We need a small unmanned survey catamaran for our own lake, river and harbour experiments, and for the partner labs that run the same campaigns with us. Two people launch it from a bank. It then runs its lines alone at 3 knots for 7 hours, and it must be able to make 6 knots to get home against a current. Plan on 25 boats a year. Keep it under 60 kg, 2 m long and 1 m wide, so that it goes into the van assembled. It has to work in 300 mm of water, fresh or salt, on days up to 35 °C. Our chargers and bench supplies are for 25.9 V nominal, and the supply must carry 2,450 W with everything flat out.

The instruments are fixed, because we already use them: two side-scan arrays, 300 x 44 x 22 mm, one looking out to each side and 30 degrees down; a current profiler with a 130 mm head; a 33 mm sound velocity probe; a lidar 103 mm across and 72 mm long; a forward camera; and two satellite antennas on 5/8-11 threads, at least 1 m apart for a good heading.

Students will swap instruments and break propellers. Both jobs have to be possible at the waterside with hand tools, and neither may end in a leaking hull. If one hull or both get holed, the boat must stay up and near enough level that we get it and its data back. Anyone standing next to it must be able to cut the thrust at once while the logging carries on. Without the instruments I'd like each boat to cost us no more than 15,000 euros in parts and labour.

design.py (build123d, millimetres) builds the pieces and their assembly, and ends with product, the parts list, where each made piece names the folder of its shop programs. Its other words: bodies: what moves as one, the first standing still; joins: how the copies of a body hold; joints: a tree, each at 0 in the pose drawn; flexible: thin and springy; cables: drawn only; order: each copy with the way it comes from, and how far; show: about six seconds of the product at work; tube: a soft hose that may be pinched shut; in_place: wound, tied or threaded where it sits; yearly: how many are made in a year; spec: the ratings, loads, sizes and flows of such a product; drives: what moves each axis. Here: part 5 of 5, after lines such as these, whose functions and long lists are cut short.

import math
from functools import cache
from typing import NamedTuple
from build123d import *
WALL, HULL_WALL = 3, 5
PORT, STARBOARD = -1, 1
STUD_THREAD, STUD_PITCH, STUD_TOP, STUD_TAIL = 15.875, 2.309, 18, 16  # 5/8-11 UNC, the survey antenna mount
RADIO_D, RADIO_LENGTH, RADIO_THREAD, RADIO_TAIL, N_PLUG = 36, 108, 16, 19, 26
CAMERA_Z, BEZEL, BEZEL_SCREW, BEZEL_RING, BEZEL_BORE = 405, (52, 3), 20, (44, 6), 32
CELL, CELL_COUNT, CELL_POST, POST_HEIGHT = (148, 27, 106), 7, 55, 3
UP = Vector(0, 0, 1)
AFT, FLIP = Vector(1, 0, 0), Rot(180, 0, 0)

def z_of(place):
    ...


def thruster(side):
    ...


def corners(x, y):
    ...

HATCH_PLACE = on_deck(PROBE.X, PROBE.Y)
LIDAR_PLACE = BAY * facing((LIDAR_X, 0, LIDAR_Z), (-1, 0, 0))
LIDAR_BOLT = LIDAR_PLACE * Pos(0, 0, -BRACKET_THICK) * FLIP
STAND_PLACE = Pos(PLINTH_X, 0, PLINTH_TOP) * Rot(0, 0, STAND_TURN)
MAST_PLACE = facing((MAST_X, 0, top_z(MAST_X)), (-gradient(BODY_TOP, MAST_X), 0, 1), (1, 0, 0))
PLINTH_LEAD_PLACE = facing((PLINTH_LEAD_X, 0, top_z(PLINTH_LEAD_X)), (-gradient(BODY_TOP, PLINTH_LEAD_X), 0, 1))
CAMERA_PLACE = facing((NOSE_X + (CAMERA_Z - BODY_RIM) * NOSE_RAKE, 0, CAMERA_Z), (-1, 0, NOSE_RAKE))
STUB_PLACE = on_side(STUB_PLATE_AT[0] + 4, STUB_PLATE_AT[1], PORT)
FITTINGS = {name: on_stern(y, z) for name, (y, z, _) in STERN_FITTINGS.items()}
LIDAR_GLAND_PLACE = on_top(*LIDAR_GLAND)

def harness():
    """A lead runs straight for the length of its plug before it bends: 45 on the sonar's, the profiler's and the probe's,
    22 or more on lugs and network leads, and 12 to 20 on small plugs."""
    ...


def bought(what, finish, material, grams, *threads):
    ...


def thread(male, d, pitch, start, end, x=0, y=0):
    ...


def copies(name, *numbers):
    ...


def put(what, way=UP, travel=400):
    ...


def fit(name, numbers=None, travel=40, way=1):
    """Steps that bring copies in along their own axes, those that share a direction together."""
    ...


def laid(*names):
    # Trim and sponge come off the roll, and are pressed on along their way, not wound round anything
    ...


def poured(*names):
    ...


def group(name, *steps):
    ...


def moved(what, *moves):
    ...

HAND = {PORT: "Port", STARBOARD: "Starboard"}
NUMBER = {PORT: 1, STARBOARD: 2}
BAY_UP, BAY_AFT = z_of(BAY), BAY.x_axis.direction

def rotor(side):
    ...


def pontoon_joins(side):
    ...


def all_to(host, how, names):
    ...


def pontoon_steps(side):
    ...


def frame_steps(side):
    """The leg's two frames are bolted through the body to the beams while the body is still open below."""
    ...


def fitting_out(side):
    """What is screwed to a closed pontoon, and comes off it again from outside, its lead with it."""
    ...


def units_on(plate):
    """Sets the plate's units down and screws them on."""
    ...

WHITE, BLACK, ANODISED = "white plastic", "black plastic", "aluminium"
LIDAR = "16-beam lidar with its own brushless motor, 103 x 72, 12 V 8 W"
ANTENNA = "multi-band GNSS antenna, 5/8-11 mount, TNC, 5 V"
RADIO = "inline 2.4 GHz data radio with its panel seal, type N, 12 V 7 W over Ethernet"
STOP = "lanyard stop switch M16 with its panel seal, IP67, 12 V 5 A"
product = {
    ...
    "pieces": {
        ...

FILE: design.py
        "Probe": bought("sound velocity probe 33 mm, 12 V 0.5 W", "stainless steel", "titanium grade 2", 280),
        "Lidar case": bought(LIDAR, ANODISED, "aluminium 6061-T6", 500, thread(False, 6.35, 1.27, 0, 9)),
        "Lidar window": bought(LIDAR, "#0d4f9e plastic", "PC", 35),
        "Lidar rotor": bought(LIDAR, BLACK, "aluminium 6061-T6", 295),
        "Antenna dome": bought(ANTENNA, WHITE, "ASA", 260),
        "Antenna base": bought(ANTENNA, "black paint", "aluminium A380", 140, thread(False, STUD_THREAD, STUD_PITCH, 0, STUD_TOP + 1.5)),
        "Radio": bought(RADIO, WHITE, "ASA", 130, thread(True, RADIO_THREAD, 1.5, 0, -RADIO_TAIL)),
        "Radio plug": bought(RADIO, "nickel", "brass C360", 50, thread(True, STUD_THREAD, 1.058, N_PLUG, N_PLUG + 9)),
        "Mast antenna": bought("omnidirectional antenna 2.4 GHz 6 dBi, type N", "#5d6a70 plastic", "PC", 110, thread(False, STUD_THREAD, 1.058, 0, 10)),
        "Camera": bought("network camera with flange, 12 V 2 W", "black paint", "aluminium 6061-T6", 90, *[thread(False, 3, 0.5, -WALL, -WALL - 6, *spot) for spot in corners(BEZEL_SCREW, BEZEL_SCREW)]),
        "Stub antenna": bought("cellular stub antenna, M16 through mount with its panel seal", "#26282c plastic", "ASA", 70, thread(True, 16, 1.5, 0, -17)),
        "Charge socket": bought("capped two-pole panel socket M20 with its panel seal, IP67, 30 V 20 A", BLACK, "PA6", 45, thread(True, 20, 1.5, 0, -16)),
        "Main switch": bought("two-pole rotary on-off switch M20 with detent and panel seal, IP67, 30 V 10 A", BLACK, "PA6", 80, thread(True, 20, 1.5, 0, -16)),
        "Stop switch": bought(STOP, "#d8d8d8 plastic", "PA6", 25, thread(True, 16, 1.5, 0, -16)),
        "Lanyard clip": bought(STOP, "#e02a20 plastic", "PA6", 2),
        "Float": bought("lanyard float 20 x 58", "#f4602c plastic", "foam", 3),
        "Vent": bought("membrane vent M12, IP68", BLACK, "PA6", 3, thread(True, 12, 1.5, 0, -10)),
        "Cell": bought("prismatic lithium-ion cell 3.7 V 58 Ah, 148 x 27 x 106", "#2b62b8 plastic", "aluminium 3003-H14", 930, *[thread(False, 5, 0.8, CELL[2] + POST_HEIGHT, CELL[2] - 5, way * CELL_POST) for way in (-1, 1)]),
        "Lug": bought("upright cable lug 16 mm2 M5", "tin", "copper", 9),
        "Sonar processor": bought("interferometric sonar processor, 12 V 36 W", ANODISED, "aluminium 6061-T6", 950),
        "Navigation unit": bought("inertial navigation unit with dual GNSS receiver, 5 V 2 W", "#b3261e paint", "aluminium 6061-T6", 130),
        "Lidar interface": bought("lidar interface box with fuse and time input, 12 V 1 A", BLACK, "ABS", 45),
        "Computer": bought("fanless computer, 12 V 20 W", "dark grey paint", "aluminium 6061-T6", 420),
        "Network switch": bought("Ethernet switch with powered ports, 12 V 20 W", "dark grey paint", "aluminium 6061-T6", 110),
        "Fuse block": bought("fuse block 32 V with a negative bar: 125 A main, 2 x 60 A, 10 A, 3 A", BLACK, "PA6-GF30", 230),
        "Contactor": bought("contactor 48 V 150 A with mirror contact, coil 12 V 0.4 A", BLACK, "PA6-GF30", 190),
        "Converter": bought("isolated converter 18-36 V to 12 V, 120 W", "black paint", "aluminium 6061-T6", 110),
        "Motor controller": bought("sensorless brushless controller 36 V 70 A with CAN telemetry", "#2b62b8 paint", "aluminium 6061-T6", 170),
        "Fan": bought("potted fan 60 x 60 x 15 with finger guard, IP68, 12 V 2 W", BLACK, "PBT-GF30", 55),
        "Leak sensor": bought("water leak sensor with two contacts, 5 V 1 mA", BLACK, "ABS", 3),
        "Modem": bought("cellular modem, 12 V 4 W", ANODISED, "aluminium 6061-T6", 90),
        "Receiver": bought("backup radio-control receiver, 5 V 0.5 W", BLACK, "ABS", 15),
        "Battery manager": bought("battery protection unit 7S 120 A with a separate fused 20 A charge port, balancer, thermistor, charge gauge and isolated CAN", "#b3261e paint", "aluminium 6061-T6", 280),
    },
    "bodies": {"boat": ["Port hull-1"], "port rotor": rotor(PORT), "starboard rotor": rotor(STARBOARD), "lidar rotor": ["Lidar rotor-1"]},

    "joints": [
        *[{"name": f"{hand.lower()} propeller", "type": "hinge", "on": "boat", "moves": f"{hand.lower()} rotor", "at": list(thruster(side).position), "axis": [-side, 0, 0]} for side, hand in HAND.items()],
        {"name": "lidar", "type": "hinge", "on": "boat", "moves": "lidar rotor", "at": list(LIDAR_PLACE.position), "axis": list(z_of(LIDAR_PLACE))},
    ],
    "drives": [
        *[{"joint": f"{hand.lower()} propeller", "by": [f"Stator-{NUMBER[side]}", f"Magnet ring-{NUMBER[side]}"], "rated": 2.6, "peak": 3.2, "speed": 21600} for side, hand in HAND.items()],
        {"joint": "lidar", "by": ["Lidar case-1", "Lidar rotor-1"], "rated": 0.02, "peak": 0.05, "speed": 7200},
    ],
    # Inserts are melted in by their knurls, not pressed cold
    # Each bush is also shut in by its flange. The motor's torque passes by pins and screws from ring to bell to propeller; the shaft carries none.
    # Screws without a lock nut or wave washer go in with thread-locker, save those of the lids and the hatch, which their seals keep tight;
    #   those through the shell are bedded in sealant. Neither is drawn
    "joins": [
        *pontoon_joins(PORT),
        *pontoon_joins(STARBOARD),
        *all_to("Well liner-1", "glue", ["Well tube-1", "Well seal-1", "Well seam-1"]),
        *all_to("Well seam-1", "glue", ["Port deck-1", "Port leg-1"]),
        ["Well seal-1", "Well tube-1", "glue"],
        ["Probe well-1", "Starboard deck-1", "glue"],
        *all_to("Tunnel-1", "glue", ["Belly pan-1", "Body-1", "Bay fillet-1"]),
        *all_to("Body-1", "glue", ["Coaming-1", "Plinth-1", "Fore end seal-1", "Aft end seal-1", "Bay fillet-1", "Fore beam-1", "Aft beam-1"]),
        *all_to("Plinth fillet-1", "glue", ["Plinth-1", "Body-1"]),
        *all_to("Belly pan-1", "glue", ["Heat plate-1", "Aft heat plate-1", *copies("Pack rail")]),  # on an elastic sealant, thicker than the glue line drawn
        *all_to("Belly pan-1", "glue", ["Fan duct-1", "Leak sensor-1"]),
        ["Heat sink-1", "Heat plate-1", "glue"],  # both with heat-conducting epoxy; the trays and their units are bedded on heat-conducting paste
        ["Heat sink-2", "Aft heat plate-1", "glue"],
        ["Camera window-1", "Camera bezel-1", "glue"],
        *all_to("Middle lid-1", "glue", copies("Stiffener", 1, 2)),  # these four on the same elastic sealant
        *all_to("Coaming-1", "glue", copies("Stiffener", 3, 4)),
        *all_to("Lidar bracket-1", "press", copies("Lidar dowel")),
        *all_to("Coaming-1", "glue", [f"{name} seal-1" for name in ("Fore hatch", "Middle hatch", "Aft hatch", "Fore end", "Aft end")]),
        *all_to("Coaming-1", "crimp", copies("Rivet nut")),
        *all_to("Well liner-1", "press", copies("Hanger insert")),
        *all_to("Probe well-1", "press", copies("Probe insert")),
        *all_to("Plinth-1", "press", copies("Stand insert")),
        *all_to("Mast base-1", "press", copies("Mast insert")),
        *all_to("Fan duct-1", "press", copies("Fan insert")),
        *all_to("Aft shelf-1", "press", copies("Shelf clinch nut") + copies("Standoff")),
        *all_to("Pack case-1", "press", copies("Pack clinch nut", 1, 2, 3, 4)),
        *all_to("Pack cover-1", "press", copies("Pack clinch nut", 5, 6)),
        ["Floor liner-1", "Pack case-1", "glue"],
        *[[f"Cell-{k}", f"Cell pad-{k}", "glue"] for k in range(1, CELL_COUNT)],
        ["End plate-1", "Cell-1", "glue"],
        ["End plate-2", f"Cell-{CELL_COUNT}", "glue"],
        *[[strap, plate, "tie"] for strap in copies("Strap") for plate in copies("End plate")],
        *all_to("Pack cover-1", "glue", copies("Cell hold down") + copies("Side liner")),
        *all_to("Platform-1", "weld", ["Port wing-1", "Starboard wing-1"]),
    ],
    # 25.9 V, 120 A: seven cells in series, 16 mm2 to the battery manager and from its power port to the fuse block's 125 A fuse.
    #   From the manager on, each supply is a pair of cores, plus and minus, drawn as one cable of one core's diameter
    # 25.9 V, 2 x 60 A: fuse block, contactor, a 60 A fuse and 10 mm2 to each motor controller; 3 x 6 mm2 in PTFE through conduit and gland to each stator
    #   (46 A rated, which is 980 W at the shaft for 1,190 W; 56 A peak; sensorless, no brake).
    # Precharge, 3 A: from the fuse block through a relay and 10 ohms on the helm board to the bar behind the contactor. The controllers' 3 mF fill in 0.15 s;
    #   the contactor closes only once an optocoupler finds under 2 V across the resistor, and after 0.5 s without that the relay opens again.
    # 29.4 V, 20 A: the charge socket goes straight to the manager's own charge port, which feeds nothing but the cells.
    # Main switch: one pole lies between the fuse block's 10 A fuse and the converter, the other turns on the manager's power port. At off, all is dead, on charge too.
    # 12 V, 10 A: converter to the power board, which fuses it for the computer (and through it the profiler, probe and navigation unit), the sonar processor (both arrays),
    #   the network switch (camera, mast radio), the lidar interface (lidar), the modem (both stubs), the fan and the helm board.
    # 5 V, 0.5 A: a step-down module on the helm board, for its controller and the receiver. The navigation unit feeds both satellite antennas.
    # Helm board: a pulse output to each motor controller, and the coils of contactor (12 V, 0.4 A) and relay in series with the lanyard stop switch, which so cuts both drives.
    #   Each refit of the lanyard starts with the precharge. The contactor's mirror contact tells of a weld, and the leak sensor of water in the bay; the computer radios both ashore.
    #   Each of its leads has a plug of its own series or number of ways, and fits no other socket.
    # CAN bus, from the computer through the battery manager to both motor controllers: charge, volts, amps and heat of the pack; speed and current of each motor.
    # Time: the navigation unit sends its pulse each second, and the time of it, to the sonar processor and the lidar interface.
    "cables": harness(),
    "order": [
        group("probe well", put("Probe well-1"), *fit("Probe insert", travel=120), moved("Well grommet-2", -AFT * 20, UP * 120)),
        group("liner", put("Well liner-1"), *fit("Hanger insert", travel=220)),
        *pontoon_steps(PORT),
        *pontoon_steps(STARBOARD),
        group("fan duct", put("Fan duct-1"), *fit("Fan insert")),
        group("tunnel", put("Tunnel-1"), *fit("Vent", (1, 2, 3), 150), *fit("Gland nut", (2, 3, 4)), put("Belly pan-1", BAY_UP, 80),
              put(["Heat plate-1", "Aft heat plate-1", *copies("Pack rail"), "Leak sensor-1", "Fan grommet-1"], BAY_UP, 80), put(copies("Heat sink"), -BAY_UP, 120), put("@fan duct", -BAY_UP, 120)),
        group("camera bezel", put("Camera bezel-1"), put("Camera window-1", -z_of(CAMERA_PLACE), 30)),
        group("coaming", put("Coaming-1"), *fit("Rivet nut"), *fit("Stiffener", (3, 4), 120, -1)),
        group("middle lid", put("Middle lid-1"), *fit("Stiffener", (1, 2), 100, -1)),
        group("mast base", put("Mast base-1"), *fit("Mast insert"), *fit("Switch nut", [3], 80), put(["Radio-1", "Radio plug-1"], UP, 60)),
        group("stern bracket", put("Platform-1"), put("Port wing-1", (0, -1, 0), 60), put("Starboard wing-1", (0, 1, 0), 60)),
        group("body", put("Body-1"), put("@coaming", -UP, 220), *poured("Fore end seal", "Aft end seal"), put(["Fore beam-1", "Aft beam-1"], -UP, 120),
              put("Mast grommet-1", z_of(MAST_PLACE), 40), put("Plinth grommet-1", z_of(PLINTH_LEAD_PLACE), 40), put("Camera-1", -z_of(CAMERA_PLACE), 60),
              *[put(name, z_of(CAMERA_PLACE), 30) for name in ("Camera gasket-1", "@camera bezel")], *fit("Bezel screw"),
              put("Mast gasket-1", UP, 80), put("@mast base", UP, 80), put("Mast doubler-1", -UP, 140), *fit("Mast screw"),
              put("Stub gasket-1", z_of(STUB_PLACE), 30), put("Stub plate-1", z_of(STUB_PLACE), 30), *fit("Stub plate screw"), *fit("Stub plate nut"), *fit("Stub antenna"), *fit("Stub nut"),
              put(["Charge socket-1", "Main switch-1", "Antenna gland-1", "Stop switch-1", "Lanyard clip-1"], z_of(FITTINGS["main"]), 60), *fit("Socket nut"), *fit("Switch nut", [1]), *fit("Gland nut", [1]),
              *fit("Wing gasket"), put("@stern bracket", AFT, 100), *fit("Wing doubler"), *fit("Wing screw", travel=180), *fit("Wing lock nut"),
              put("Plinth-1", UP, 100), *poured("Plinth fillet"), *fit("Stand insert"), *frame_steps(PORT), *frame_steps(STARBOARD)),
        group("profiler", put("Profiler-1"), put("Profiler hanger-1", UP, 80), *fit("Profiler screw")),
        group("fore tray", put("Fore tray-1"), *units_on("fore tray")),
        group("aft tray", put("Aft tray-1"), *units_on("aft tray")),
        group("aft shelf", put("Aft shelf-1"), *fit("Shelf clinch nut"), *fit("Standoff", way=-1), put(["Power board-1", "Helm board-1"], BAY_UP, 40), *fit("Board screw"), *units_on("aft shelf")),
        group("pack cover", put("Pack cover-1"), *fit("Pack clinch nut", (5, 6), 140), *fit("Pack grommet"), put(copies("Cell hold down") + copies("Side liner"), -BAY_UP, 140), *units_on("pack")),
        group("stack", put("End plate-1"), *[put(copy, (0, 1, 0), 40) for k in range(1, CELL_COUNT + 1) for copy in (f"Cell-{k}", f"Cell pad-{k}" if k < CELL_COUNT else "End plate-2")],
              *[{"put": [strap], "in_place": "tied"} for strap in copies("Strap")]),
        group("pack", put("Pack case-1"), *fit("Pack clinch nut", range(1, 5), 140), put("Floor liner-1", BAY_UP, 140), put("@stack", BAY_UP, 140),
              put(copies("Bus bar") + copies("Lug"), BAY_UP, 40), *fit("Post washer"), *fit("Post screw"), put("@pack cover", BAY_UP, 140), *fit("Cover screw")),
        group("lidar", put("Lidar bracket-1"), *fit("Lidar dowel"), put(["Lidar case-1", "Lidar window-1", "Lidar rotor-1"], z_of(LIDAR_PLACE), 60),
              *[put(name, z_of(LIDAR_BOLT), 60) for name in ("Lidar washer-1", "Lidar screw-1")]),
        group("fore lid", put("Fore lid-1"), put("Lidar gland-1", z_of(LIDAR_GLAND_PLACE), 40), *fit("Switch nut", [2], 90)),
        put("@tunnel"),
        put("@port pontoon", -UP),
        put("@starboard pontoon", -UP),
        *poured("Port gutter fillet", "Starboard gutter fillet"),
        put("@body"),
        *poured("Bay fillet"),
        *[moved(f"{hand} leg-1", (0, 0, 10), (0, side * 16, 50), (0, side * 320, 0)) for side, hand in HAND.items()],
        *poured("Well seal", "Well seam", "Port leg fillet", "Starboard leg fillet"),
        moved("Well grommet-1", -AFT * 30, UP * 200),
        *laid("Port rub rail-1", "Starboard rub rail-1"),
        *fitting_out(PORT),
        *fitting_out(STARBOARD),
        put("Fan-1", -BAY_UP, 100),
        *fit("Fan screw", travel=100),
        put("@profiler"),
        *fit("Hanger bolt", travel=300),
        put("Probe-1"),
        *fit("Probe screw", travel=120),
        put("Hatch gasket-1", z_of(HATCH_PLACE), 60),
        put("Probe hatch-1", z_of(HATCH_PLACE), 60),
        *fit("Hatch screw"),
        moved("@fore tray", BAY_UP * 5, BAY_AFT * 196, BAY_UP * 300),
        moved("@aft tray", BAY_UP * 3, BAY_AFT * -50, BAY_UP * 84, BAY_AFT * 50, BAY_UP * 220),
        *fit("Tray screw", travel=300),
        *fit("Pillar", travel=300),
        put("@aft shelf", BAY_UP, 200),
        *fit("Shelf screw", travel=200),
        put("@pack", BAY_UP, 300),
        *fit("Pack screw", travel=300),
        *laid("Fore hatch seal-1", "Middle hatch seal-1", "Aft hatch seal-1"),
        put("@fore lid", BAY_UP, 150),
        put("@middle lid", BAY_UP, 150),
        put("Aft lid-1", BAY_UP, 150),
        *fit("Lid screw"),
        *fit("Thumb screw"),
        put("@lidar", BAY_UP, 100),
        *fit("Foot screw", travel=120),
        put("Antenna stand-1", UP, 80),
        moved("Stand grommet-1", UP * 14, STAND_PLACE.x_axis.direction * -120),
        *[moved(copy, UP * 14, STAND_PLACE.x_axis.direction * -120) for copy in copies("Stand screw")],
        put("Stud washer-1", UP, 40),
        *fit("Antenna stud", travel=80),
        moved("Stud nut-1", UP * -STUD_TAIL, STAND_PLACE.x_axis.direction * -80),
        *fit("Stud nut", [2], 120),
        *[put([f"Antenna base-{n}", f"Antenna dome-{n}"], UP, 80) for n in (1, 2)],
        put("Mast antenna-1", UP, 60),
        put("Float-1", AFT, 100),
    ],
    "show": [
        {"move": {"lidar": 360}, "seconds": 1, "steady": True},
        {"move": {"port propeller": 1440, "starboard propeller": 1440, "lidar": 1080}, "seconds": 2, "steady": True},
        {"move": {"port propeller": 2520, "starboard propeller": 720, "lidar": 1620}, "seconds": 1.5, "steady": True},
        {"move": {"port propeller": 1440, "starboard propeller": -360, "lidar": 2160}, "seconds": 1.5, "steady": True},
    ],
    "spec": {"size": [1800, 910, None], "grams": 52000, "volts": 25.9, "watts": 2450, "run_hours": 7,
             "loads": [{"on": "Handle-1", "newtons": 260, "way": [0, 0, 1]}, {"on": "Nozzle-1", "newtons": 250, "way": [-1, 0, 0]}]},
}
